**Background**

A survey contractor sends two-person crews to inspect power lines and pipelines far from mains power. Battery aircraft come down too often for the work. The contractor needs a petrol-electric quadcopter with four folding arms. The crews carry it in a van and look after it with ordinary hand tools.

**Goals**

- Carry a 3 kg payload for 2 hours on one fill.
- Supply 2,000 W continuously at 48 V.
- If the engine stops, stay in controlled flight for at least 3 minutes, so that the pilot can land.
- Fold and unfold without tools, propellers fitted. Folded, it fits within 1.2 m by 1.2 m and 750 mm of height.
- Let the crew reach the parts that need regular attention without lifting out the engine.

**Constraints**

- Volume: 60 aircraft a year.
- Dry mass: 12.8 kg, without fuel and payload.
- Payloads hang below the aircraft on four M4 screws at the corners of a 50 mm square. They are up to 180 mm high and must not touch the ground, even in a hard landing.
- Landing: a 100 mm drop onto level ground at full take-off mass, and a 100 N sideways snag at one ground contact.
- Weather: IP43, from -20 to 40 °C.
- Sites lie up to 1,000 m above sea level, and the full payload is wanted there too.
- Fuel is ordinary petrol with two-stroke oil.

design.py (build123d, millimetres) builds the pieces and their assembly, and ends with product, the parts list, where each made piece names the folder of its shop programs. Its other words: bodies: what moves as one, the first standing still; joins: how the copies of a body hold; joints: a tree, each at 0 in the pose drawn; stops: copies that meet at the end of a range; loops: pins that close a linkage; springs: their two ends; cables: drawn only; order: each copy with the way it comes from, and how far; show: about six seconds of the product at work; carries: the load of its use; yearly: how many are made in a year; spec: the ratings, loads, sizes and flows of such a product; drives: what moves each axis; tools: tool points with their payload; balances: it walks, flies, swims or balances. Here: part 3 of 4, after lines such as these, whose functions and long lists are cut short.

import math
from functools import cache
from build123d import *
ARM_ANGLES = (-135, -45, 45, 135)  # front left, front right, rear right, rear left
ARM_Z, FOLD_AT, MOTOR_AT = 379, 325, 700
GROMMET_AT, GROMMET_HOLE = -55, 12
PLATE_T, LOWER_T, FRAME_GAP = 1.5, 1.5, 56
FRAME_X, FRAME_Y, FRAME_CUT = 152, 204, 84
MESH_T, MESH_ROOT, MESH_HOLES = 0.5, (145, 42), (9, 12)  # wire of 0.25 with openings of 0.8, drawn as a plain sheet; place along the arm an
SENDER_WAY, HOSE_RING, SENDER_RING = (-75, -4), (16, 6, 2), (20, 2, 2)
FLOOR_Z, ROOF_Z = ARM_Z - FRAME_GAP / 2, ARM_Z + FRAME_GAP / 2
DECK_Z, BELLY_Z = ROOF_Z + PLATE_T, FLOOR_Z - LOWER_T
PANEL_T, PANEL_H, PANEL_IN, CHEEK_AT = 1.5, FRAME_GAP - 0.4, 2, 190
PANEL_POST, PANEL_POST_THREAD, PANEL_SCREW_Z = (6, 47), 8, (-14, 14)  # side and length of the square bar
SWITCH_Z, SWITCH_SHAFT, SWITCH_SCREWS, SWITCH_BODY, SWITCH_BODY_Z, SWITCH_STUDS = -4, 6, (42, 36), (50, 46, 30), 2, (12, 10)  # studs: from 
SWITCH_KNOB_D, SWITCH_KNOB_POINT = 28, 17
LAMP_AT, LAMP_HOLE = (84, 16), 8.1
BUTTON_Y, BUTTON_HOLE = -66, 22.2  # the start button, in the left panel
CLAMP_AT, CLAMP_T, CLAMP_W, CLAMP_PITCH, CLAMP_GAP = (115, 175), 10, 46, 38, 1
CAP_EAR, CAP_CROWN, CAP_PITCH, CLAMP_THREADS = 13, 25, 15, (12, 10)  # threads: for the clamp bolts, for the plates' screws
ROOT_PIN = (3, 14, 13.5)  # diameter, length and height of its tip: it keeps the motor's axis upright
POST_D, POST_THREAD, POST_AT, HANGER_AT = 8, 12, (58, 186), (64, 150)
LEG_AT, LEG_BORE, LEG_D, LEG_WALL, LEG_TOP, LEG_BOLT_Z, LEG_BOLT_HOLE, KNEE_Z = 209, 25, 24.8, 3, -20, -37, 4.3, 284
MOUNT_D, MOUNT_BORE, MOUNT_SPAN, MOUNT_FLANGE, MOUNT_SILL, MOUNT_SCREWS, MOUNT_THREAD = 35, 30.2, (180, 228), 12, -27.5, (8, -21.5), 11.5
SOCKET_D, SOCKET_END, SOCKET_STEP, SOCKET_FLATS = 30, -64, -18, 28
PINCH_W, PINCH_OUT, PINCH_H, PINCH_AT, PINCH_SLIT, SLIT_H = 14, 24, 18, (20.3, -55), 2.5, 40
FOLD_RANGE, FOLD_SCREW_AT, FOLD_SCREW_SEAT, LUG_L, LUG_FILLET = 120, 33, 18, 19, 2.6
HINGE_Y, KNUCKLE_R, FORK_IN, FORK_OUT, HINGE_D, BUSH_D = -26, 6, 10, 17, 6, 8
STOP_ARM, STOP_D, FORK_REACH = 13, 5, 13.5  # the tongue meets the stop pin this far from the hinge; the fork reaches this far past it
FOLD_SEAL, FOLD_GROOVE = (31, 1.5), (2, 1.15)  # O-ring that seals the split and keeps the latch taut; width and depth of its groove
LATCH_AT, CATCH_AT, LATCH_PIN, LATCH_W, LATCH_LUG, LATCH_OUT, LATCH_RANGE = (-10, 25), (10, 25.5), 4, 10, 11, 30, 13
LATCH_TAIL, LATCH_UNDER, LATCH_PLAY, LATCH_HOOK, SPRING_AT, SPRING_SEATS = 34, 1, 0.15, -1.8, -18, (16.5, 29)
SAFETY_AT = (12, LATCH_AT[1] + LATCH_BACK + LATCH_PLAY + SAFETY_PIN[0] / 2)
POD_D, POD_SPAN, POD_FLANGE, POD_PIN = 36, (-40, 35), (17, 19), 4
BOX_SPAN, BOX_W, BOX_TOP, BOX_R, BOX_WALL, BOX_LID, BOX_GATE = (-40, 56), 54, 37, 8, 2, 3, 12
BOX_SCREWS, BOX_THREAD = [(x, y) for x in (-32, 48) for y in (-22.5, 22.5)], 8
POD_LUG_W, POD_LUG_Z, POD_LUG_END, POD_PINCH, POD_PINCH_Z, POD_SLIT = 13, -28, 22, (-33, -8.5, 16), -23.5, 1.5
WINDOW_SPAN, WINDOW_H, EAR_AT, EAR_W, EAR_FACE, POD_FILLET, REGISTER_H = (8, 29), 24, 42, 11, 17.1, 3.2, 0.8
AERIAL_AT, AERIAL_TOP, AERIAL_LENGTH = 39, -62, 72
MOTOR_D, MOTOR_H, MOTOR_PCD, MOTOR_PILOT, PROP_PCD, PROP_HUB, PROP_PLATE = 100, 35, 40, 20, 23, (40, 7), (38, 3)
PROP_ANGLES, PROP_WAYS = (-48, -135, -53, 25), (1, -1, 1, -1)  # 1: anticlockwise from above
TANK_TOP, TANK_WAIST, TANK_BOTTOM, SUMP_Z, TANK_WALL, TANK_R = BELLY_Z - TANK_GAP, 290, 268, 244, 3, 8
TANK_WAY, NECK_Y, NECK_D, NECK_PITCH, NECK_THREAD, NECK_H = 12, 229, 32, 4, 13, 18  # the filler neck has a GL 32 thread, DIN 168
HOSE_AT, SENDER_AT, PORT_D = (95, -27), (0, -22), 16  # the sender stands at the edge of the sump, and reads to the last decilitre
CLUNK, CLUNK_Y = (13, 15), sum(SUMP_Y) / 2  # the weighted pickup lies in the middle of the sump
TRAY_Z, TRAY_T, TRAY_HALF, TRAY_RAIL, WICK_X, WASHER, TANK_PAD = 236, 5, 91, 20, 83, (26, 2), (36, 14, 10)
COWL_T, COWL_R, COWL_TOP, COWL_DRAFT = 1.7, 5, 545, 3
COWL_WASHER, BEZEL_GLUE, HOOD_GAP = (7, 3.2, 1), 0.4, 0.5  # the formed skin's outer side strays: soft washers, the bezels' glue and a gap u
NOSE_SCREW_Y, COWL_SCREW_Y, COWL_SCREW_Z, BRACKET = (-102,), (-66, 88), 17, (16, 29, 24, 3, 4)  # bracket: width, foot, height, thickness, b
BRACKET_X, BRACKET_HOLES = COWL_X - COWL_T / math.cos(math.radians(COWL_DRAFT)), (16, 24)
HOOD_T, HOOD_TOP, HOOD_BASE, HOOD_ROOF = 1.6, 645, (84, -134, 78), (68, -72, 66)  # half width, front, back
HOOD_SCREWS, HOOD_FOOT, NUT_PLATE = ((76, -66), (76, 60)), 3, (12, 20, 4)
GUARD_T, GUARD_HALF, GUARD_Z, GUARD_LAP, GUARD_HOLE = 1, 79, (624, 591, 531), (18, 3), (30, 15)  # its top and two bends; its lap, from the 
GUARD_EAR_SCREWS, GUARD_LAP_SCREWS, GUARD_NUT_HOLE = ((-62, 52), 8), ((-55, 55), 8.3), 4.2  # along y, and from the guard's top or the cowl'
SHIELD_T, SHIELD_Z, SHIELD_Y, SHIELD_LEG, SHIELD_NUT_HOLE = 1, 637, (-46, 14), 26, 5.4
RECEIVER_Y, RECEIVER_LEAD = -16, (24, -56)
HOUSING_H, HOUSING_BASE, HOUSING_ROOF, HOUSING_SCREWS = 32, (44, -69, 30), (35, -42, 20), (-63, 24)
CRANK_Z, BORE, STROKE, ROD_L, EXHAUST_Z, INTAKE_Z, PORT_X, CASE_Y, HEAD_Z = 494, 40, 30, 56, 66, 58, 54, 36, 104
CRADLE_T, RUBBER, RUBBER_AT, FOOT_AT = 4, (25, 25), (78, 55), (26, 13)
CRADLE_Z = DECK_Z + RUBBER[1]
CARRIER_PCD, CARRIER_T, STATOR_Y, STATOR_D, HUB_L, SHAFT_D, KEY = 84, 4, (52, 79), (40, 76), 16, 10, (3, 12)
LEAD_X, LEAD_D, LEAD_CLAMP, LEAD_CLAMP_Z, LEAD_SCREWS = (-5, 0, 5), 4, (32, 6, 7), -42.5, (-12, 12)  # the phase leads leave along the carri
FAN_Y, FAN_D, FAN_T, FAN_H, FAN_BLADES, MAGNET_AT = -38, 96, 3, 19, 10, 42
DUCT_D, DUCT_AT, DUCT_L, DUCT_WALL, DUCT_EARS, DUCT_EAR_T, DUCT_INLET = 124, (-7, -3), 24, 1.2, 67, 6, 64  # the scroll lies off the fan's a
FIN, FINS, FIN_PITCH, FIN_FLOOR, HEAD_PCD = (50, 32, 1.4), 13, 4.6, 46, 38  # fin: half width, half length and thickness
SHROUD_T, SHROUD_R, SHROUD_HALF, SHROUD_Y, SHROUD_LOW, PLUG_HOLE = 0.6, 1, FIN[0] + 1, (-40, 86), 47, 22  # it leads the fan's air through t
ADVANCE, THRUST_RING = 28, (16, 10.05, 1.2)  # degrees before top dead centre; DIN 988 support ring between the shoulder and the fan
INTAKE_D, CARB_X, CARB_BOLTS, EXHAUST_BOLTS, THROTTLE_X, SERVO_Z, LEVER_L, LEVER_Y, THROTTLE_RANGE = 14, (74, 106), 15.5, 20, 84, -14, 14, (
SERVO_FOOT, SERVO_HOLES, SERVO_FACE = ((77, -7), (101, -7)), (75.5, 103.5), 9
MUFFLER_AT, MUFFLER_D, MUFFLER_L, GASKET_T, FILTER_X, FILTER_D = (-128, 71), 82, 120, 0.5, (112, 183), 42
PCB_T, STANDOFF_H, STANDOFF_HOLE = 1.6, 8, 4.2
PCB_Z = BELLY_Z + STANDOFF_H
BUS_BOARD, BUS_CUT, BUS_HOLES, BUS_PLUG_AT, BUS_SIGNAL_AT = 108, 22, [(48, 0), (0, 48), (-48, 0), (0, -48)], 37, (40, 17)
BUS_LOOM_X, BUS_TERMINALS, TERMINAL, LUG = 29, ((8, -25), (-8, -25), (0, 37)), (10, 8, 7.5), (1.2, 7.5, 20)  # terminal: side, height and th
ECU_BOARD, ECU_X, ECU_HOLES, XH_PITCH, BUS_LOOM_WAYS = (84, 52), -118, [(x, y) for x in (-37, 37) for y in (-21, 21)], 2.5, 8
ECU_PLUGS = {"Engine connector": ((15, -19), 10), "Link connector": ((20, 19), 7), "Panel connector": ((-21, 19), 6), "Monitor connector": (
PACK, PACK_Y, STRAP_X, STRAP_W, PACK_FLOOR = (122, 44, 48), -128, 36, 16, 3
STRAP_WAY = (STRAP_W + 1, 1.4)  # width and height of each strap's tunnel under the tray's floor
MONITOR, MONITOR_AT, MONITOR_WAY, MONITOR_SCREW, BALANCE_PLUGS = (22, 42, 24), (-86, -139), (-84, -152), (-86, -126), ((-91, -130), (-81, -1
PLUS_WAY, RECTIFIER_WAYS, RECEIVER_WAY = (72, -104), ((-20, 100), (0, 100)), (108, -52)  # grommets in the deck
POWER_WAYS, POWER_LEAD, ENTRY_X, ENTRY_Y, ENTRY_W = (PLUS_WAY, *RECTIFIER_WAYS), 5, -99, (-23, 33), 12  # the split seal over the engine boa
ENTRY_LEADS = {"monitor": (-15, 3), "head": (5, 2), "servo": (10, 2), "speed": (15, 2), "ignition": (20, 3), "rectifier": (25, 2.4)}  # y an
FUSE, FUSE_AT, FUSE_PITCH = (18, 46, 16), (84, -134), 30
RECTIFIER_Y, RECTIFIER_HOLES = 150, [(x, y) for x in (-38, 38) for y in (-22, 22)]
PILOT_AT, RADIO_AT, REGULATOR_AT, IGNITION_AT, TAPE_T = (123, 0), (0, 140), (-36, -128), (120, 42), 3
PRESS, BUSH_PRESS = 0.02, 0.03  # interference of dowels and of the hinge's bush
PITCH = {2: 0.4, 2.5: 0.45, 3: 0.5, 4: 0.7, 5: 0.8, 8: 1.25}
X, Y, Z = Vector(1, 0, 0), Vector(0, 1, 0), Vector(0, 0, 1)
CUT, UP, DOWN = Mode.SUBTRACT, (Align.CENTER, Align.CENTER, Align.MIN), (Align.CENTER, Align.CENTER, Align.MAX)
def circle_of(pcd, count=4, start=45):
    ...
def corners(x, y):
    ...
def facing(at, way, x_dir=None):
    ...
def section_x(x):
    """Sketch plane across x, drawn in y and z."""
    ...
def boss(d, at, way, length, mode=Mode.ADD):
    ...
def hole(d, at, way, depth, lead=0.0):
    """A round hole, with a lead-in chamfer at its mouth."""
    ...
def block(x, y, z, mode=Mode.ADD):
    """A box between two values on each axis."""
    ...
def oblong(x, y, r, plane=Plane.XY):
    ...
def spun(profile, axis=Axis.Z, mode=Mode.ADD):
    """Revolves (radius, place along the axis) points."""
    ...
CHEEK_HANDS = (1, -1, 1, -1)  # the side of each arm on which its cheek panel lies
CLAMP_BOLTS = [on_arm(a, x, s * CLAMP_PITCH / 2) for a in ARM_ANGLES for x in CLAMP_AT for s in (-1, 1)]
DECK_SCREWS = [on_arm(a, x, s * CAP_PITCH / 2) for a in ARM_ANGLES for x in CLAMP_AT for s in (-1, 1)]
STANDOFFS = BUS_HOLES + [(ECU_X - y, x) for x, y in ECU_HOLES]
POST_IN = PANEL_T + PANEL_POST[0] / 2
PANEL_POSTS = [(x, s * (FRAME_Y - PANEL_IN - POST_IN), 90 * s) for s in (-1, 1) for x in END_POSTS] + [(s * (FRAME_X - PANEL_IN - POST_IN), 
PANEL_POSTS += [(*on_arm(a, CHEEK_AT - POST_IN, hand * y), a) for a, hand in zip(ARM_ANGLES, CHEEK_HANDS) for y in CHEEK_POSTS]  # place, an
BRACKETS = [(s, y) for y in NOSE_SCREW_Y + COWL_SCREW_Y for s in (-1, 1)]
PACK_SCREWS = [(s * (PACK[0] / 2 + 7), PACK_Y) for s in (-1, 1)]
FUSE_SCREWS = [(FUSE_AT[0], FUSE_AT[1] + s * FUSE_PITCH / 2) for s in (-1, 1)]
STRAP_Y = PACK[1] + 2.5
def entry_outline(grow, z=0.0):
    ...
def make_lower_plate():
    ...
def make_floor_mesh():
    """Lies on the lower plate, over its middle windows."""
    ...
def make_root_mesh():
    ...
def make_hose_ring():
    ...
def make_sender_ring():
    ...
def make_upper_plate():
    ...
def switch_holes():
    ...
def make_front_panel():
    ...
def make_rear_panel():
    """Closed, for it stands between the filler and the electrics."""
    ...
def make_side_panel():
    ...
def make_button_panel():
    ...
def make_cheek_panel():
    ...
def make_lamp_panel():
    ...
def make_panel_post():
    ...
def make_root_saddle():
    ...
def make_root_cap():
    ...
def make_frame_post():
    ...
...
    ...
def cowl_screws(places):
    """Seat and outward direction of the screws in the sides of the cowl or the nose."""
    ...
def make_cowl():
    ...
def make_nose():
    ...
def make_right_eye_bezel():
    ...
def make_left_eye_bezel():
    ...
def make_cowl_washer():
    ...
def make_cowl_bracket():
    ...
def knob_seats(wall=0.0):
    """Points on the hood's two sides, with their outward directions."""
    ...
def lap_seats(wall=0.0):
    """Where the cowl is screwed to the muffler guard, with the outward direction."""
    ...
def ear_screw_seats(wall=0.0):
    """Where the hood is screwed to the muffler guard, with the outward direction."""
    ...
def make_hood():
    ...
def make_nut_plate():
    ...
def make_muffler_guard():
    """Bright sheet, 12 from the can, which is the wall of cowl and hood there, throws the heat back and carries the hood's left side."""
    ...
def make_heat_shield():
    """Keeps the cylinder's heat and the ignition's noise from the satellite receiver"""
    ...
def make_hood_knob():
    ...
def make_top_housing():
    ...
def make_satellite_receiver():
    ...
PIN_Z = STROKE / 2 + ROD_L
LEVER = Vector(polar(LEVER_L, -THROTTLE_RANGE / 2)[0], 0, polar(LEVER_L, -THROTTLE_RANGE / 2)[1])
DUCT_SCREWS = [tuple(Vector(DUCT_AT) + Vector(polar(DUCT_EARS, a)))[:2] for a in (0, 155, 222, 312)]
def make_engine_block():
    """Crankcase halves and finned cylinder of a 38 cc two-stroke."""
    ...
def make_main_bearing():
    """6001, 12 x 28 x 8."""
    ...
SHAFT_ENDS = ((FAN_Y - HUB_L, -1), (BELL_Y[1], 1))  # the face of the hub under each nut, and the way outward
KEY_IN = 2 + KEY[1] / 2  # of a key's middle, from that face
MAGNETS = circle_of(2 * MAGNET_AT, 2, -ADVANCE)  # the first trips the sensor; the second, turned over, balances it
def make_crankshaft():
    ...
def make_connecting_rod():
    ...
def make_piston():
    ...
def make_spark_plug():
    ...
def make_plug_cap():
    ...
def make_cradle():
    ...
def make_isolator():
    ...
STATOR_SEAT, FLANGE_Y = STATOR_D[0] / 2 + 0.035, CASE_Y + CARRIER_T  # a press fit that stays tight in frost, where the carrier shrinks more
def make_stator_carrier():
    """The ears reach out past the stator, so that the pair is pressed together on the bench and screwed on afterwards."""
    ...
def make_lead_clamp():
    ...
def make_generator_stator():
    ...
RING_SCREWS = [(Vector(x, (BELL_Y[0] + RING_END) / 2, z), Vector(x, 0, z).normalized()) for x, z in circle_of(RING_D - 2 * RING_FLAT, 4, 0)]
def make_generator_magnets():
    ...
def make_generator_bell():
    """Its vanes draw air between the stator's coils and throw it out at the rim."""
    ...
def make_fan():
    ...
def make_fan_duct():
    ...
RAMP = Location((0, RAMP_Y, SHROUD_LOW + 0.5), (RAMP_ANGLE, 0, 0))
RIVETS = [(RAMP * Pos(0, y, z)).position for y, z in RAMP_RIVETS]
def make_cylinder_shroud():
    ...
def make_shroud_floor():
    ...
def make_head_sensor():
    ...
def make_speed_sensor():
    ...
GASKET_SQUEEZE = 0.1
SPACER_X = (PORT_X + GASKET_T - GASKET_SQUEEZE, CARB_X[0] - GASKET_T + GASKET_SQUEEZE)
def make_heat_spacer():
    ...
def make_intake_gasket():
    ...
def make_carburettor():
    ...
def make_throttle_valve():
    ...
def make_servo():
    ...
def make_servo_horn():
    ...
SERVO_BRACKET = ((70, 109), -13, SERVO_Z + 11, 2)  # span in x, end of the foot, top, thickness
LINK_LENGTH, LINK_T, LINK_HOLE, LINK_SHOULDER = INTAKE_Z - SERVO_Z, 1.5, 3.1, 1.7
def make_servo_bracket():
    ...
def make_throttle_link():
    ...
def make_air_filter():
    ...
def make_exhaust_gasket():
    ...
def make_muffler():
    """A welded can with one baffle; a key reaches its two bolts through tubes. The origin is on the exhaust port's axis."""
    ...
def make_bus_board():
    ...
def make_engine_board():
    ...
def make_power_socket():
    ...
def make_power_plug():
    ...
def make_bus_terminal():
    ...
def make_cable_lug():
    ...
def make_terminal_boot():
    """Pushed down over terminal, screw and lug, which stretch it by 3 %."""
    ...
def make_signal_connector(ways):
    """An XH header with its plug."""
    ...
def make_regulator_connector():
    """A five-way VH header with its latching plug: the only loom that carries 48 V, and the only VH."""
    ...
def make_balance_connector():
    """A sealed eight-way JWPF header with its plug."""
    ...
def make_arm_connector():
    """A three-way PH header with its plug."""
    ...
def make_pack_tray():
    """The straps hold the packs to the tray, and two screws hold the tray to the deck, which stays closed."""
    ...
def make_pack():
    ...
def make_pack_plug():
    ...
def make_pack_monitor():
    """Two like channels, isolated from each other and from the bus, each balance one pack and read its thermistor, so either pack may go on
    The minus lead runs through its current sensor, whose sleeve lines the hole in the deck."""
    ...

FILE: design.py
def make_pack_strap():
    y, under, top = STRAP_Y, STRAP_WAY[1], PACK_FLOOR + PACK[2]
    with BuildPart() as part:
        for grow, mode in ((1, Mode.ADD), (0, CUT)):
            extrude(oblong((-y - grow, y + grow), (under - grow, top + grow), 0.4 + grow, section_x(0)), STRAP_W / 2, both=True, mode=mode)
    return part.part


def make_deck_grommet(bore=6):
    r, b = GROMMET_HOLE / 2, bore / 2
    with BuildPart() as part:
        spun([(b, -2), (r + 1, -2), (r + 1, 0), (r, 0), (r, PLATE_T), (r + 2, PLATE_T), (r + 2, PLATE_T + 2), (b, PLATE_T + 2)])
    return part.part


def make_cable_entry():
    with BuildPart() as part:
        extrude(entry_outline(1, -2), 2)
        extrude(entry_outline(0), PLATE_T)
        extrude(entry_outline(2, PLATE_T), 2)
        for y, d in ENTRY_LEADS.values():
            hole(d, (ENTRY_X, y, -2), Z, PLATE_T + 4)
    return part.part


def make_main_fuse():
    with BuildPart() as part:
        add(case(*FUSE))
        for s in (-1, 1):
            hole(3, (0, s * FUSE_PITCH / 2, 0), Z, 8)
    return part.part


def make_rectifier():
    with BuildPart() as part:
        extrude(oblong((-45, 45), (-30, 30), 3), 20)
        with GridLocations(7, 0, 13, 1):
            Box(1.6, 54, 36, align=UP)
        with BuildSketch(Plane.XY.offset(36)):  # its own fan, which blows down between the fins
            RectangleRounded(50, 50, 4)
            Circle(24, mode=CUT)
            Circle(10)
            with PolarLocations(17, 7):
                Rectangle(16, 4)
        extrude(amount=10)
        for x, y in RECTIFIER_HOLES:
            hole(3, (x, y, 0), Z, 8)
    return part.part


def case(x, y, z):
    with BuildPart() as part:
        extrude(oblong((-x / 2, x / 2), (-y / 2, y / 2), 3), z)
        chamfer(part.faces().sort_by(Axis.Z)[-1].edges(), 1)
    return part.part


def make_flight_controller():
    with BuildPart() as part:
        add(case(44, 94, 15))
        add(case(38, 38, 31))
    return part.part


def make_radio():
    return case(76, 46, 16)


def make_regulator():
    return case(32, 56, 16)


def make_ignition():
    return case(32, 58, 24)


def make_damping_pad():
    with BuildPart() as part:
        extrude(oblong((-14, 14), (-20, 20), 3), TAPE_T)
    return part.part


def make_start_button():
    with BuildPart() as part:
        spun([(0, -26), (9, -26), (9, -14), (11, -14), (11, 0), (14, 0), (14, 1.5), (12, 3.5), (9.5, 3.5), (9.5, 2.5), (9, 2.5), (9, 4.5), (0, 5.5)])
    return part.part


def make_main_switch():
    """z points out of the front panel, from its inner face. The studs are drawn with their lugs and covers"""
    (width, height, depth), (apart, length) = SWITCH_BODY, SWITCH_STUDS
    with BuildPart() as part:
        extrude(oblong((-width / 2, width / 2), (SWITCH_BODY_Z - height / 2, SWITCH_BODY_Z + height / 2), 3), -depth)
        for s in (-1, 1):
            block((s * apart - 7, s * apart + 7), (-13, 21), (-depth, -depth - length))
        boss(SWITCH_SHAFT + PRESS, (0, SWITCH_Z, 0), Z, 10)
        for x, y in switch_holes():
            hole(3, (x, y, 0), -Z, 7)
    return part.part


def make_switch_knob():
    r, point = SWITCH_KNOB_D / 2, SWITCH_KNOB_POINT
    with BuildPart() as part:
        with BuildSketch() as skirt:
            Circle(r)
            with Locations((0, 5 - point)):
                Circle(5)
            make_hull(skirt.edges())
        extrude(amount=4)
        extrude(oblong((-4.5, 4.5), (1.5 - point, r - 1), 4), 13, taper=4)
        hole(SWITCH_SHAFT, (0, 0, 0), Z, 9)  # on the flat of the switch's shaft
    return part.part


def make_panel_nut():
    with BuildPart() as part:
        with BuildSketch():
            RegularPolygon(12.5, 6, major_radius=False)
        extrude(amount=3)
        Hole(11)
    return part.part


def make_status_lamp():
    with BuildPart() as part:
        spun([(0, -12), (4, -12), (4, 0), (5.5, 0), (5.5, 1), (3.5, 3.5), (0, 4.5)])
    return part.part


# ---------------------------------------------------------------- standard parts
def screw(d, length, head, key, depth):
    with BuildPart() as part:
        spun([(0, -length), (0.38 * d, -length), (d / 2, 0.12 * d - length), (d / 2, 0), *head, (0, head[-1][1])])
        with BuildSketch(Plane.XY.offset(head[-1][1])):
            RegularPolygon(key / 2, 6, major_radius=False)
        extrude(amount=-depth, mode=CUT)
    return part.part


def make_cap_screw(d, length):
    """ISO 4762."""
    r, key = {2: (1.9, 1.5), 3: (2.75, 2.5), 4: (3.5, 3), 5: (4.25, 4)}[d]
    return screw(d, length, [(r, 0), (r, 0.9 * d), (0.9 * r, d)], key, 0.55 * d)


def make_button_screw(d, length):
    """ISO 7380."""
    r, key, h = {3: (2.85, 2), 4: (3.8, 2.5), 5: (4.75, 3)}[d] + (0.55 * d,)
    return screw(d, length, [(r, 0), (r, 0.15 * h), (0.9 * r, 0.4 * h), (0.7 * r, 0.75 * h), (0.44 * r, h)], key, 0.6 * h)


def make_shoulder_screw():
    """M2, with a shoulder of 3 for the link to turn on."""
    with BuildPart() as part:
        add(screw(2, LINK_SHOULDER + 3, [(2.5, 0), (2.5, 1.8), (2.3, 2)], 1.5, 1.2))
        boss(3, (0, 0, 0), -Z, LINK_SHOULDER)
    return part.part


def make_tapping_screw():
    with BuildPart() as part:
        spun([(0, -9.5), (0.6, -9.5), (1.45, -8), (1.45, 0), (2.8, 0), (2.8, 1), (1.7, 2.2), (0, 2.2)])
        for angle in (0, 90):
            with Locations(Location((0, 0, 2.2), (0, 0, angle))):
                Box(2.8, 0.6, 1.2, align=DOWN, mode=CUT)
    return part.part


def make_dowel(d, length):
    """ISO 2338."""
    c = d / 10
    with BuildPart() as part:
        spun([(0, 0), (d / 2 - c, 0), (d / 2, c), (d / 2, length - c), (d / 2 - c, length), (0, length)])
    return part.part


def make_clip():
    """DIN 6799, for a groove of 5."""
    with BuildPart() as part:
        add(ring(11, CLIP_GROOVE[0], 0.7))
        block((0, 6), (-2.05, 2.05), (0, 0.7), CUT)
    return part.part


def make_lock_nut(d):
    """ISO 10511 for M4, ISO 7040 for M8."""
    flats, body, collar, height = {4: (7, 3.2, 6.6, 5), 8: (13, 6.8, 12, 9.2)}[d]
    with BuildPart() as part:
        with BuildSketch():
            RegularPolygon(flats / 2, 6, major_radius=False)
        extrude(amount=body)
        Cylinder(collar / 2, height, align=UP)
        Hole(d / 2)
    return part.part


def make_clinch_nut(d):
    shank, body, height = {3: (GUARD_NUT_HOLE, 6.3, 1.5), 4: (SHIELD_NUT_HOLE, 7.9, 2)}[d]
    with BuildPart() as part:
        spun([(d / 2, -0.9), (shank / 2, -0.9), (shank / 2, 0), (body / 2, 0), (body / 2, height), (d / 2, height)])
    return part.part


def make_rivet():
    """2.5, as set in two sheets of the shroud."""
    grip, head = 2 * SHROUD_T, [(2.2, 0), (1.9, 0.7), (1.1, 1.3), (0, 1.5)]
    with BuildPart() as part:
        spun([*((r, -grip - z) for r, z in head[::-1]), (1.25, -grip), (1.25, 0), *head])
    return part.part


def make_insert():
    with BuildPart() as part:
        spun([(1.5, -4), (2, -4), (2, 0), (1.5, 0)])
    return part.part


def make_key():
    with BuildPart() as part:
        Box(KEY[0], KEY[1], KEY[0], align=UP)
    return part.part


def make_magnet():
    with BuildPart() as part:
        Cylinder(2, 2, align=UP)
    return part.part


def make_standoff():
    return ring(STANDOFF_HOLE, 3, STANDOFF_H)


def make_thrust_ring():
    return ring(*THRUST_RING)


def make_shaft_washer():
    return ring(16, 8.4, 1.6)


# ---------------------------------------------------------------- places
ARMS = [Location((0, 0, ARM_Z), (0, 0, a)) for a in ARM_ANGLES]
FOLDS = [arm * Pos(FOLD_AT, 0, 0) for arm in ARMS]
PODS = [arm * Pos(MOTOR_AT, 0, 0) for arm in ARMS]
MOTORS = [pod * Pos(0, 0, BOX_TOP) for pod in PODS]
ROTORS = [motor * Rot(0, 0, p - a) for motor, p, a in zip(MOTORS, PROP_ANGLES, ARM_ANGLES)]
LEGS = [Rot(0, 0, a) * Location(Plane.XZ) for a in ARM_ANGLES]
CHEEKS = [arm * facing((CHEEK_AT - PANEL_T * (hand > 0), 0, 0), X * hand, Y * hand) for arm, hand in zip(ARMS, CHEEK_HANDS)]
FRONT = facing((0, PANEL_IN + PANEL_T - FRAME_Y, ARM_Z), -Y, X)
BUTTON = facing((PANEL_IN - FRAME_X, BUTTON_Y, ARM_Z), -X, Y)
ENGINE = Pos(0, 0, CRANK_Z)
INTAKE, EXHAUST, SERVO = ENGINE * Pos(0, 0, INTAKE_Z), ENGINE * Pos(0, 0, EXHAUST_Z), ENGINE * Pos(0, 0, SERVO_Z)
BOARD_TOP = PCB_Z + PCB_T
POWER_PLUGS = [Pos(0, 0, BOARD_TOP) * Rot(0, 0, a) * Pos(BUS_PLUG_AT, 0, 0) for a in ARM_ANGLES]
LUGS = [Location((x, y, BOARD_TOP + TERMINAL[1]), (0, 0, math.copysign(90, y))) for x, y in BUS_TERMINALS]  # plus; the packs' minus; the rectifier's minus
ECU = Location((ECU_X, 0, PCB_Z), (0, 0, 90))
PACKS = [Pos(0, PACK_Y + s * PACK[1] / 2, DECK_Z + PACK_FLOOR) for s in (-1, 1)]  # plus poles to the right
SUMP_FLOOR = SUMP_Z + TANK_WALL
SKIN_SEATS = cowl_screws(COWL_SCREW_Y) + cowl_screws(NOSE_SCREW_Y) + lap_seats()  # cowl to frame, nose to frame, cowl to guard
ARM_PLUGS = [(a, BUS_SIGNAL_AT[1]) for a in ARM_ANGLES] + [(a, -BUS_SIGNAL_AT[1]) for a in ARM_ANGLES[:2]]  # four controllers, two lamps
UNITS_AT = [(*PILOT_AT, FLOOR_Z), (*RADIO_AT, FLOOR_Z), (*REGULATOR_AT, FLOOR_Z), (*IGNITION_AT, DECK_Z)]

if __name__ == "__main__":
    def copies(piece, places):
        return [place * piece for place in places]

    def within(frames, *places):
        return [frame * place for frame in frames for place in places]

    def level(points, z, way=Z):
        return [facing((x, y, z), way) for x, y in points]

    cap, button = cache(make_cap_screw), cache(make_button_screw)
    inner_socket, outer_socket, latch, insert = make_inner_socket(), make_outer_socket(), make_latch(), make_insert()
    brackets = [facing((s * BRACKET_X, y, DECK_Z), Z, X * s) for s, y in BRACKETS]
    posts = [Location((x, y, ARM_Z), (0, 0, angle)) for x, y, angle in PANEL_POSTS]
    shaft_ends = [ENGINE * facing((0, face, 0), Y * s) for face, s in SHAFT_ENDS]
    headers = {name: ECU * Pos(*at, PCB_T) * make_signal_connector(ways) for name, (at, ways) in ECU_PLUGS.items()}
    head = level(circle_of(HEAD_PCD, 4, -135), CRANK_Z + HEAD_Z + SHROUD_T)
    assembly = Compound(children=[
        Pos(0, 0, BELLY_Z) * make_lower_plate(),  # Lower plate-1
        Pos(0, 0, ROOF_Z) * make_upper_plate(),  # Upper plate-1
        FRONT * make_front_panel(),  # Front panel-1
        facing((0, FRAME_Y - PANEL_IN, ARM_Z), -Y, X) * make_rear_panel(),  # Rear panel-1
        facing((FRAME_X - PANEL_IN - PANEL_T, 0, ARM_Z), X, Y) * make_side_panel(),  # Side panel-1
        facing((PANEL_IN - FRAME_X, 0, ARM_Z), X, Y) * make_button_panel(),  # Button panel-1
        *copies(make_cheek_panel(), CHEEKS[:1] + CHEEKS[2:]),  # Cheek panel
        CHEEKS[1] * make_lamp_panel(),  # Lamp panel-1
        *copies(make_root_saddle(), within(ARMS, *(facing((x, 0, 0), X, -Y) for x in CLAMP_AT))),  # Root saddle
        *copies(make_root_cap(), within(ARMS, *(facing((x, 0, 0), X, Y) for x in CLAMP_AT))),  # Root cap
        *copies(make_dowel(*ROOT_PIN[:2]), within(ARMS, Pos(CLAMP_AT[0], 0, ROOT_PIN[2]))),  # Root pin
        *copies(make_frame_post(), level(corners(*POST_AT), FLOOR_Z)),  # Frame post

        *copies(cap(4, 20), level(CLAMP_BOLTS, ARM_Z + CAP_EAR)),  # Clamp bolt
        *copies(button(4, 10), level(DECK_SCREWS, DECK_Z)),  # Deck screw
        *copies(button(4, 10), level(CLAMP_BOLTS, BELLY_Z, -Z)),  # Saddle screw
        *copies(button(4, 10), level(corners(*POST_AT), BELLY_Z, -Z) + level(corners(*POST_AT), DECK_Z)),  # Post screw
        *copies(make_panel_post(), within(posts, Pos(0, 0, -FRAME_GAP / 2))),  # Panel post
        *copies(button(3, 8), level([p[:2] for p in PANEL_POSTS], BELLY_Z, -Z)),  # Panel post screw
        *copies(button(3, 6), within(posts, *(facing((POST_IN, 0, z), X) for z in PANEL_SCREW_Z))),  # Panel screw
        *copies(make_leg_mount(), ARMS),  # Leg mount
        *copies(cap(4, 20), within(ARMS, *(facing((MOUNT_SPAN[0] - CLAMP_T, s * MOUNT_SCREWS[0], MOUNT_SCREWS[1]), -X) for s in (-1, 1)))),  # Mount screw
        *copies(make_right_leg_shell(), LEGS),  # Right leg shell
        *copies(make_left_leg_shell(), LEGS),  # Left leg shell
        *copies(make_foot(), within(LEGS, facing(FOOT_CENTRE, -TOE_WAY))),  # Foot
        *copies(button(4, 35), within(ARMS, facing((LEG_AT, -SOCKET_FLATS / 2, LEG_BOLT_Z), -Y))),  # Leg bolt
        *copies(make_lock_nut(4), within(ARMS, facing((LEG_AT, SOCKET_FLATS / 2, LEG_BOLT_Z), Y))),  # Leg nut
        *copies(cap(3, 14), within(ARMS, facing((LEG_AT + PINCH_AT[0], -PINCH_W / 2, PINCH_AT[1]), -Y))),  # Leg pinch screw
        *copies(make_inner_tube(), ARMS),  # Inner tube
        *copies(make_outer_tube(), ARMS),  # Outer tube
        *copies(inner_socket, FOLDS[:2]),  # Front inner socket
        *copies(inner_socket, FOLDS[2:]),  # Rear inner socket
        *copies(outer_socket, FOLDS[:2]),  # Front outer socket
        *copies(outer_socket, FOLDS[2:]),  # Rear outer socket
        *copies(latch, within(FOLDS[:2], Pos(*LATCH_AT))),  # Front latch
        *copies(latch, within(FOLDS[2:], Pos(*LATCH_AT))),  # Rear latch
        *copies(make_latch_spring(), within(FOLDS, facing((LATCH_AT[0] + SPRING_AT, SPRING_SEATS[0], 0), Y))),  # Latch spring
        *copies(make_dowel(LATCH_PIN, 22), within(FOLDS, Pos(*LATCH_AT, -LATCH_LUG), Pos(*CATCH_AT, -LATCH_LUG))),  # Latch pin
        *copies(make_safety_pin(), within(FOLDS, Pos(*SAFETY_AT, LATCH_LUG))),  # Safety pin
        *copies(make_dowel(STOP_D, 32), within(FOLDS, Pos(STOP_AT - Z * 16))),  # Stop pin
        *copies(make_fold_seal(), within(FOLDS, facing((FOLD_SEAL[1] / 2 - FOLD_GROOVE[1], 0, 0), X))),  # Fold seal
        *copies(make_hinge_pin(), within(FOLDS, Pos(0, HINGE_Y, FORK_OUT))),  # Hinge pin
        *copies(make_hinge_bush(), within(FOLDS, Pos(0, HINGE_Y, -BUSH_L / 2))),  # Hinge bush
        *copies(make_clip(), within(FOLDS, Pos(0, HINGE_Y, FORK_OUT - HINGE_GRIP - 0.75) * Rot(0, 0, 90))),  # Hinge clip
        *copies(button(3, 5), within(FOLDS, *(Pos(s * FOLD_SCREW_AT, 0, FOLD_SCREW_SEAT) for s in (-1, 1)))),  # Socket screw
        *copies(make_grommet(), within(PODS, Pos(GROMMET_AT, 0, 0))),  # Grommet
        *copies(make_motor_clamp(), PODS),  # Motor clamp
        *copies(make_controller_box(), PODS),  # Controller box
        *copies(make_speed_controller(), within(PODS, Pos(0, 0, POD_FLANGE[1] + REGISTER_H))),  # Speed controller
        *copies(button(3, 8), within(PODS, *level(BOX_SCREWS, POD_FLANGE[0], -Z))),  # Box screw
        *copies(cap(3, 12), within(PODS, *(facing((x, -POD_LUG_W / 2, POD_PINCH_Z), -Y) for x in POD_PINCH))),  # Pod pinch screw
        *copies(make_dowel(POD_PIN, POD_D), within(PODS, facing((0, -POD_D / 2, 0), Y))),  # Pod pin
        *copies(make_tapping_screw(), within(PODS, *(facing((EAR_AT, s * EAR_FACE, 0), Y * s) for s in (-1, 1)))),  # Ear screw
        *copies(make_lamp_dome(), PODS[:2]),  # Lamp dome
        *copies(make_tip_lamp(), within(PODS[:2], Pos(POD_SPAN[1], 0, 0))),  # Tip lamp
        *copies(make_aerial_holder(), PODS[2:]),  # Aerial holder
        *copies(make_aerial(), within(PODS[2:], Pos(AERIAL_AT, 0, AERIAL_TOP))),  # Aerial
        *copies(make_motor_base(), MOTORS),  # Motor base
        *copies(make_motor_winding(), MOTORS),  # Motor winding
        *copies(make_motor_bearing(), within(MOTORS, Pos(0, 0, 3), Pos(0, 0, 22))),  # Motor bearing
        *copies(make_motor_bell(), ROTORS),  # Motor bell
        *copies(make_magnet_ring(), ROTORS),  # Magnet ring
        *copies(button(4, 8), within(MOTORS, *level(circle_of(MOTOR_PCD), -BOX_LID, -Z))),  # Motor screw
        *copies(make_propeller_ccw(), within(ROTORS[0::2], Pos(0, 0, MOTOR_H))),  # Propeller CCW
        *copies(make_propeller_cw(), within(ROTORS[1::2], Pos(0, 0, MOTOR_H))),  # Propeller CW
        *copies(make_hub_plate(), within(ROTORS, Pos(0, 0, MOTOR_H + PROP_HUB[1]))),  # Hub plate
        *copies(cap(3, 16), within(ROTORS, *level(circle_of(PROP_PCD), MOTOR_H + PROP_HUB[1] + PROP_PLATE[1]))),  # Propeller screw
        Pos(0, 0, 0) * make_tank(),  # Tank-1
        Pos(0, NECK_Y, TANK_TOP) * make_filler_neck(),  # Filler neck-1
        Pos(0, NECK_Y, TANK_TOP + NECK_H) * make_tank_cap(),  # Tank cap-1
        Pos(*HOSE_AT, TANK_TOP) * make_tank_grommet(),  # Tank grommet-1
        facing((0, CLUNK_Y, SUMP_FLOOR + CLUNK[0] / 2), Z, Y) * make_fuel_pickup(),  # Fuel pickup-1
        Pos(*SENDER_AT, TANK_TOP) * make_level_sender(),  # Level sender-1
        *copies(make_hanger(), level(corners(*HANGER_AT), TANK_BOTTOM)),  # Hanger
        *copies(button(4, 10), level(corners(*HANGER_AT), FLOOR_Z)),  # Hanger screw
        *copies(make_tank_pad(), level(corners(*HANGER_AT), BELLY_Z - TANK_PAD[2])),  # Tank pad
        *copies(make_tank_washer(), level(corners(*HANGER_AT)[:2], TANK_BOTTOM - WASHER[1])),  # Tank washer
        *copies(make_tank_stool(), level(corners(*HANGER_AT)[2:], TANK_BOTTOM)),  # Tank stool
        *copies(make_tray_spacer(), level(corners(*HANGER_AT), TRAY_Z + TRAY_T)),  # Tray spacer
        Pos(0, 0, TRAY_Z) * make_payload_tray(),  # Payload tray-1
        *copies(button(4, 40), level(corners(*HANGER_AT), TRAY_Z, -Z)),  # Tray screw
        Pos(WICK_X, -HANGER_AT[1] - 2, TRAY_Z) * make_static_wick(),  # Static wick-1
        Pos(0, 0, 0) * make_cowl(),  # Cowl-1
        Pos(0, 0, 0) * make_nose(),  # Nose-1
        Location(cowl_facets(1, -1)["cheek"].offset(BEZEL_GLUE)) * make_right_eye_bezel(),  # Right eye bezel-1
        Location(cowl_facets(-1, -1)["cheek"].offset(BEZEL_GLUE)) * make_left_eye_bezel(),  # Left eye bezel-1
        *copies(make_cowl_bracket(), brackets),  # Cowl bracket
        *copies(button(3, 6), within(brackets, *level([(-x, 0) for x in BRACKET_HOLES], -PLATE_T, -Z))),  # Bracket screw
        *copies(make_cowl_washer(), [facing(at, way) for at, way in SKIN_SEATS]),  # Cowl washer
        *copies(button(3, 8), [facing(at + way * COWL_WASHER[2], way) for at, way in SKIN_SEATS]),  # Cowl screw
        Pos(0, 0, 0) * make_hood(),  # Hood-1
        *copies(insert, level([(0, y) for y in HOUSING_SCREWS], HOOD_TOP)),  # Hood insert
        *copies(make_nut_plate(), [Pos(x, y, COWL_TOP - COWL_T - NUT_PLATE[2]) for x, y in HOOD_SCREWS]),  # Nut plate
        *copies(cap(3, 8), level(HOOD_SCREWS, COWL_TOP + HOOD_FOOT)),  # Hood screw
        Pos(0, 0, 0) * make_muffler_guard(),  # Muffler guard-1
        *copies(make_clinch_nut(3), [facing(at, -way) for at, way in lap_seats(COWL_T + GUARD_T) + ear_screw_seats(HOOD_T + GUARD_T)]),  # Guard nut
        *copies(button(3, 6), [facing(at, way) for at, way in ear_screw_seats()]),  # Guard screw
        Pos(0, 0, 0) * make_heat_shield(),  # Heat shield-1
        *copies(make_clinch_nut(4), [facing(at, -way) for at, way in knob_seats(HOOD_T + SHIELD_T)]),  # Shield nut
        *copies(make_hood_knob(), [facing(at, way) for at, way in knob_seats()]),  # Hood knob
        Pos(0, 0, HOOD_TOP) * make_top_housing(),  # Top housing-1
        *copies(cap(3, 8), level([(0, y) for y in HOUSING_SCREWS], HOOD_TOP + 3)),  # Housing screw
        Pos(0, RECEIVER_Y, HOOD_TOP) * make_satellite_receiver(),  # Satellite receiver-1
        *copies(make_isolator(), level(corners(*RUBBER_AT), DECK_Z)),  # Isolator
        *copies(button(5, 8), level(corners(*RUBBER_AT), ROOF_Z, -Z)),  # Isolator screw
        Pos(0, 0, CRADLE_Z) * make_cradle(),  # Cradle-1
        *copies(button(5, 10), level(corners(*RUBBER_AT), CRADLE_Z + CRADLE_T)),  # Cradle screw
        *copies(cap(5, 12), level(corners(*FOOT_AT), CRADLE_Z, -Z)),  # Engine bolt
        ENGINE * make_engine_block(),  # Engine block-1
        *copies(make_main_bearing(), within([ENGINE], Pos(0, -23, 0), Pos(0, 15, 0))),  # Main bearing
        ENGINE * make_crankshaft(),  # Crankshaft-1
        ENGINE * Pos(0, 0, STROKE / 2) * make_connecting_rod(),  # Connecting rod-1
        ENGINE * Pos(0, 0, PIN_Z) * make_piston(),  # Piston-1
        ENGINE * Pos(0, 0, HEAD_Z) * make_spark_plug(),  # Spark plug-1
        ENGINE * Pos(0, 0, HEAD_Z) * make_plug_cap(),  # Plug cap-1
        ENGINE * make_cylinder_shroud(),  # Cylinder shroud-1
        ENGINE * RAMP * make_shroud_floor(),  # Shroud floor-1
        *copies(make_rivet(), [ENGINE * facing(at + X * s * (SHROUD_HALF + SHROUD_T), X * s) for s in (-1, 1) for at in RIVETS]),  # Shroud rivet
        head[0] * make_head_sensor(),  # Head sensor-1
        *copies(button(4, 8), head[1:]),  # Shroud screw
        ENGINE * make_stator_carrier(),  # Stator carrier-1
        *copies(button(4, 10), [ENGINE * facing((x, FLANGE_Y, z), Y) for x, z in circle_of(CARRIER_PCD)]),  # Carrier screw
        ENGINE * make_generator_stator(),  # Generator stator-1
        ENGINE * Pos(0, FLANGE_Y, LEAD_CLAMP_Z) * make_lead_clamp(),  # Lead clamp-1
        *copies(button(3, 10), [ENGINE * facing((x, FLANGE_Y + LEAD_CLAMP[1], LEAD_CLAMP_Z), Y) for x in LEAD_SCREWS]),  # Lead clamp screw
        ENGINE * make_generator_magnets(),  # Generator magnets-1
        ENGINE * make_generator_bell(),  # Generator bell-1
        *copies(button(3, 5), [ENGINE * facing(at, way) for at, way in RING_SCREWS]),  # Ring screw
        ENGINE * make_fan(),  # Fan-1
        *copies(make_magnet(), [ENGINE * facing((x, FAN_Y, z), -Y) for x, z in MAGNETS]),  # Timing magnet
        *copies(make_key(), [ENGINE * Pos(0, face - s * KEY_IN, SHAFT_D / 2 - 1.8) for face, s in SHAFT_ENDS]),  # Key
        ENGINE * facing((0, FAN_Y, 0), Y) * make_thrust_ring(),  # Thrust ring-1
        *copies(make_shaft_washer(), shaft_ends),  # Shaft washer
        *copies(make_lock_nut(8), within(shaft_ends, Pos(0, 0, 1.6))),  # Shaft nut
        ENGINE * make_fan_duct(),  # Fan duct-1
        *copies(cap(4, 12), [ENGINE * facing((x, -CASE_Y - DUCT_EAR_T, z), -Y) for x, z in DUCT_SCREWS]),  # Duct screw
        ENGINE * Pos(MAGNET_AT, -CASE_Y, 0) * make_speed_sensor(),  # Speed sensor-1
        INTAKE * make_heat_spacer(),  # Heat spacer-1
        *copies(make_intake_gasket(), [INTAKE * Pos(x - GASKET_SQUEEZE / 2, 0, 0) for x in (PORT_X, SPACER_X[1])]),  # Intake gasket
        INTAKE * make_carburettor(),  # Carburettor-1
        INTAKE * Pos(THROTTLE_X, 0, 0) * make_throttle_valve(),  # Throttle valve-1
        *copies(cap(5, 60), [INTAKE * facing((CARB_X[1], 0, s * CARB_BOLTS), X) for s in (-1, 1)]),  # Carburettor bolt
        INTAKE * make_air_filter(),  # Air filter-1
        ENGINE * make_servo_bracket(),  # Servo bracket-1
        *copies(button(3, 6), level(SERVO_FOOT, CRADLE_Z + CRADLE_T + SERVO_BRACKET[3])),  # Servo bracket screw
        SERVO * make_servo(),  # Servo-1
        SERVO * Pos(THROTTLE_X, 0, 0) * make_servo_horn(),  # Servo horn-1
        *copies(cap(2, 4), [SERVO * facing((x, SERVO_FACE + 1.5, 0), Y) for x in SERVO_HOLES]),  # Servo screw
        SERVO * facing(LEVER + Vector(THROTTLE_X, LEVER_Y[1] + 1.6), -Y, X) * make_throttle_link(),  # Throttle link-1
        *copies(make_shoulder_screw(), within([SERVO, INTAKE], facing(LEVER + Vector(THROTTLE_X, LEVER_Y[1] + LINK_SHOULDER), Y))),  # Link screw
        EXHAUST * Pos(-PORT_X, 0, 0) * make_exhaust_gasket(),  # Exhaust gasket-1
        EXHAUST * make_muffler(),  # Muffler-1
        *copies(cap(5, 16), [EXHAUST * facing((-PORT_X - GASKET_T - 5, s * EXHAUST_BOLTS, 0), -X) for s in (-1, 1)]),  # Muffler bolt
        *copies(make_standoff(), level(STANDOFFS, BELLY_Z)),  # Standoff
        Pos(0, 0, FLOOR_Z) * make_floor_mesh(),  # Floor mesh-1
        *copies(make_root_mesh(), within(ARMS, Pos(MESH_ROOT[0], 0, -FRAME_GAP / 2))),  # Root mesh
        Pos(*HOSE_AT, FLOOR_Z + MESH_T) * make_hose_ring(),  # Hose ring-1
        Pos(*SENDER_WAY, FLOOR_Z + MESH_T) * make_sender_ring(),  # Sender ring-1
        Pos(0, 0, PCB_Z) * make_bus_board(),  # Bus board-1
        ECU * make_engine_board(),  # Engine board-1
        *copies(button(3, 6), level(STANDOFFS, BOARD_TOP)),  # Board screw
        *copies(make_power_socket(), POWER_PLUGS),  # Power socket
        *copies(make_power_plug(), POWER_PLUGS),  # Power plug
        *copies(make_bus_terminal(), level(BUS_TERMINALS, BOARD_TOP)),  # Bus terminal
        *copies(make_cable_lug(), LUGS),  # Cable lug
        *copies(button(5, 8), within(LUGS, Pos(0, 0, LUG[0]))),  # Lug screw
        *copies(make_terminal_boot(), LUGS),  # Terminal boot
        *copies(make_arm_connector(), [Pos(0, 0, BOARD_TOP) * Rot(0, 0, a) * Pos(BUS_SIGNAL_AT[0], y, 0) for a, y in ARM_PLUGS]),  # Arm connector
        Location((BUS_LOOM_X, 0, BOARD_TOP), (0, 0, 90)) * make_signal_connector(BUS_LOOM_WAYS),  # Signal connector-1
        Location((-BUS_LOOM_X, 0, BOARD_TOP), (0, 0, 90)) * make_regulator_connector(),  # Regulator connector-1
        headers["Engine connector"],  # Engine connector-1
        headers["Link connector"],  # Link connector-1
        headers["Panel connector"],  # Panel connector-1
        headers["Monitor connector"],  # Monitor connector-1
        headers["Stop connector"],  # Stop connector-1
        *copies(make_damping_pad(), [Pos(*at) for at in UNITS_AT]),  # Damping pad
        Pos(*PILOT_AT, FLOOR_Z + TAPE_T) * make_flight_controller(),  # Flight controller-1
        Pos(*RADIO_AT, FLOOR_Z + TAPE_T) * make_radio(),  # Radio-1
        Pos(*REGULATOR_AT, FLOOR_Z + TAPE_T) * make_regulator(),  # Regulator-1
        Pos(*IGNITION_AT, DECK_Z + TAPE_T) * make_ignition(),  # Ignition module-1
        Pos(0, RECTIFIER_Y, DECK_Z) * make_rectifier(),  # Rectifier-1
        *copies(button(3, 8), level([(x, y + RECTIFIER_Y) for x, y in RECTIFIER_HOLES], ROOF_Z, -Z)),  # Rectifier screw
        Pos(*HOSE_AT, ROOF_Z) * make_deck_grommet(),  # Deck grommet-1
        *copies(make_deck_grommet(POWER_LEAD), level(POWER_WAYS, ROOF_Z)),  # Power grommet
        Pos(*RECEIVER_WAY, ROOF_Z) * make_deck_grommet(2),  # Lead grommet-1
        Pos(0, 0, ROOF_Z) * make_cable_entry(),  # Cable entry-1
        Pos(*MONITOR_AT, DECK_Z) * make_pack_monitor(),  # Pack monitor-1
        facing((*MONITOR_SCREW, ROOF_Z), -Z) * button(3, 8),  # Monitor screw-1
        *copies(make_balance_connector(), [Location((x, y, DECK_Z + MONITOR[2]), (0, 0, 90)) for x, y in BALANCE_PLUGS]),  # Balance connector
        Pos(*FUSE_AT, DECK_Z) * make_main_fuse(),  # Main fuse-1
        *copies(button(3, 8), level(FUSE_SCREWS, ROOF_Z, -Z)),  # Fuse screw
        Pos(0, PACK_Y, DECK_Z) * make_pack_tray(),  # Pack tray-1
        *copies(insert, level(PACK_SCREWS, DECK_Z, -Z)),  # Tray insert
        *copies(button(3, 6), level(PACK_SCREWS, ROOF_Z, -Z)),  # Pack tray screw
        *copies(make_pack(), PACKS),  # Buffer pack
        *copies(make_pack_plug(), PACKS),  # Pack plug
        *copies(make_pack_strap(), [Pos(s * STRAP_X, PACK_Y, DECK_Z) for s in (-1, 1)]),  # Pack strap
        FRONT * make_main_switch(),  # Main switch-1
        FRONT * Pos(0, SWITCH_Z, PANEL_T + 0.5) * make_switch_knob(),  # Switch knob-1
        *copies(button(3, 6), within([FRONT], *level(switch_holes(), PANEL_T))),  # Switch screw
        BUTTON * make_start_button(),  # Start button-1
        BUTTON * Pos(0, 0, -PANEL_T - 3) * make_panel_nut(),  # Panel nut-1
        CHEEKS[1] * facing((*LAMP_AT, 0), -Z) * make_status_lamp(),  # Status lamp-1
    ])


# ---------------------------------------------------------------- product
def spot(frame, x=0.0, y=0.0, z=0.0):
    return [round(v, 3) for v in (frame * Pos(x, y, z)).position]


def some(piece, *numbers):
    return [f"{piece}-{n}" for n in numbers]


def every(piece, count):
    return some(piece, *range(1, count + 1))


def of_arm(piece, k, each=1):
    """The copies of a piece on arm k."""
    return some(piece, *range((k - 1) * each + 1, k * each + 1))


def coloured(piece, k):
    return f"Front {piece}-{k}" if k < 3 else f"Rear {piece}-{k - 2}"


def tip(k):
    return (f"Lamp dome-{k}", f"Tip lamp-{k}") if k < 3 else (f"Aerial holder-{k - 2}", f"Aerial-{k - 2}")


def propeller(k):
    return f"Propeller {'CCW' if k % 2 else 'CW'}-{(k + 1) // 2}"


def made(name, material, finish, **more):
    return {name: {"folder": name.lower().replace(" ", "_"), "material": material, "finish": finish, **more}}


def bought(name, what, finish, material, grams, **more):
    return {name: {"bought": what, "finish": finish, "material": material, "grams": grams, **more}}


def thread(d, at, way, depth, male=False, pitch=None):
    return {"male": male, "d": d, "pitch": pitch or PITCH[d], "from": list(at), "to": list(Vector(at) + way * depth)}


def put(names, way=None, travel=40, **more):
    return {"put": [names] if isinstance(names, str) else names, **({"from": list(way), "travel": travel} if way else {}), **more}


def group(name, *steps):
    return {"group": name, "steps": list(steps)}


def cable(d, finish, *run):
    """A lead along straight runs, bent to 3.6 diameters; a body's name among the points takes those that follow."""
    body, points = "frame", []
    for item in run:
        if isinstance(item, str):
            body = item
        else:
            points.append((body, Vector(*item)))
    ways = [(b - a).normalized() for (_, a), (_, b) in zip(points, points[1:])]
    through = [(*points[0], ways[0])]
    for (body, at), before, after in zip(points[1:], ways, ways[1:]):
        back = max(3.6 * d * math.tan(math.radians(before.get_angle(after)) / 2), 1.1)
        for place, way in ((at - before * back, before), (at + after * back, after)):
            if (place - through[-1][1]).dot(way) > 2:
                through.append((body, place, way))
    if (points[-1][1] - through[-1][1]).dot(ways[-1]) < 2:
        through.pop()
    through.append((*points[-1], ways[-1]))
    return {"d": d, "finish": finish, "through": [[body, [round(v, 2) for v in at], [round(v, 4) for v in way]] for body, at, way in through]}


ALU, ALU_HARD, ALU_SHEET, LAMINATE, LEG_PLASTIC = "aluminium 6061-T6", "aluminium 7075-T6", "aluminium 5052-H32", "phenolic laminate", "PA6-GF30"
BLACK, CARBON, SHELL, RED, SILVER = "#1b1b1e anodised aluminium", "#26272b plastic", "#17171a paint", "#c4262e anodised aluminium", "aluminium"
MOTOR = "brushless outrunner motor 100 x 35, 100 rpm/V, 48 V 1400 W, on two 6801 bearings"
MOTOR_ENGINE = "two-stroke petrol engine 38 cc, 2.8 kW at 10000 rpm"
GENERATOR = "frameless starter-generator motor 86 x 27, 48 V 2250 W, class H, magnets to 180 C"
CARBURETTOR, THROTTLE_SERVO = "diaphragm carburettor, 14 bore", "waterproof servo 23 x 12, 5 V, 0.4 N m"
# Every screw in metal is set with medium thread locker, and the root clamps' bolts take 1.5 N m
STANDARD = {
    "ISO4762 M2x4": ["Servo screw"], "ISO4762 M3x8": ["Housing screw", "Hood screw"], "ISO4762 M3x12": ["Pod pinch screw"], "ISO4762 M3x14": ["Leg pinch screw"],
    "ISO4762 M3x16": ["Propeller screw"], "ISO4762 M4x20": ["Mount screw", "Clamp bolt"], "ISO4762 M4x12": ["Duct screw"], "ISO4762 M5x12": ["Engine bolt"],
    "ISO4762 M5x16": ["Muffler bolt"], "ISO4762 M5x60": ["Carburettor bolt"], "ISO7380 M3x5": ["Socket screw", "Ring screw"],
    "ISO7380 M3x6": ["Panel screw", "Switch screw", "Bracket screw", "Guard screw", "Servo bracket screw", "Board screw", "Pack tray screw"],
    "ISO7380 M3x8": ["Panel post screw", "Cowl screw", "Rectifier screw", "Fuse screw", "Monitor screw", "Box screw"], "ISO7380 M3x10": ["Lead clamp screw"],
    "ISO7380 M4x8": ["Motor screw", "Shroud screw"], "ISO7380 M4x10": ["Saddle screw", "Deck screw", "Post screw", "Hanger screw", "Carrier screw"], "ISO7380 M4x35": ["Leg bolt"],
    "ISO7380 M4x40": ["Tray screw"], "ISO7380 M5x8": ["Isolator screw", "Lug screw"], "ISO7380 M5x10": ["Cradle screw"], "TAPPING 2.9x9.5": ["Ear screw"],
    "ISO2338 4x36": ["Pod pin"], "ISO2338 4x22": ["Latch pin"], "ISO2338 5x32": ["Stop pin"], "ISO2338 3x14": ["Root pin"], "ORING 31x1.5": ["Fold seal"], "DIN6799 5": ["Hinge clip"],
    "INSERT M3x4": ["Hood insert", "Tray insert"], "CLINCH M3": ["Guard nut"], "CLINCH M4": ["Shield nut"], "STANDOFF M3x8": ["Standoff"], "RIVET 2.5x1.2": ["Shroud rivet"],
    "ISO7089 M8": ["Shaft washer"], "ISO10511 M4": ["Leg nut"], "ISO7040 M8": ["Shaft nut"]}
DARK_SCREWS = ("Propeller screw", "Pod pinch screw", "Leg pinch screw", "Leg bolt", "Leg nut", "Housing screw", "Hood screw", "Panel screw", "Switch screw", "Cowl screw", "Guard screw",
               "Ear screw", "Pod pin", "Socket screw", "Tray screw")

pieces = {name: {"bought": size, **({"finish": "blackened steel"} if name in DARK_SCREWS else {})} for size, names in STANDARD.items() for name in names}
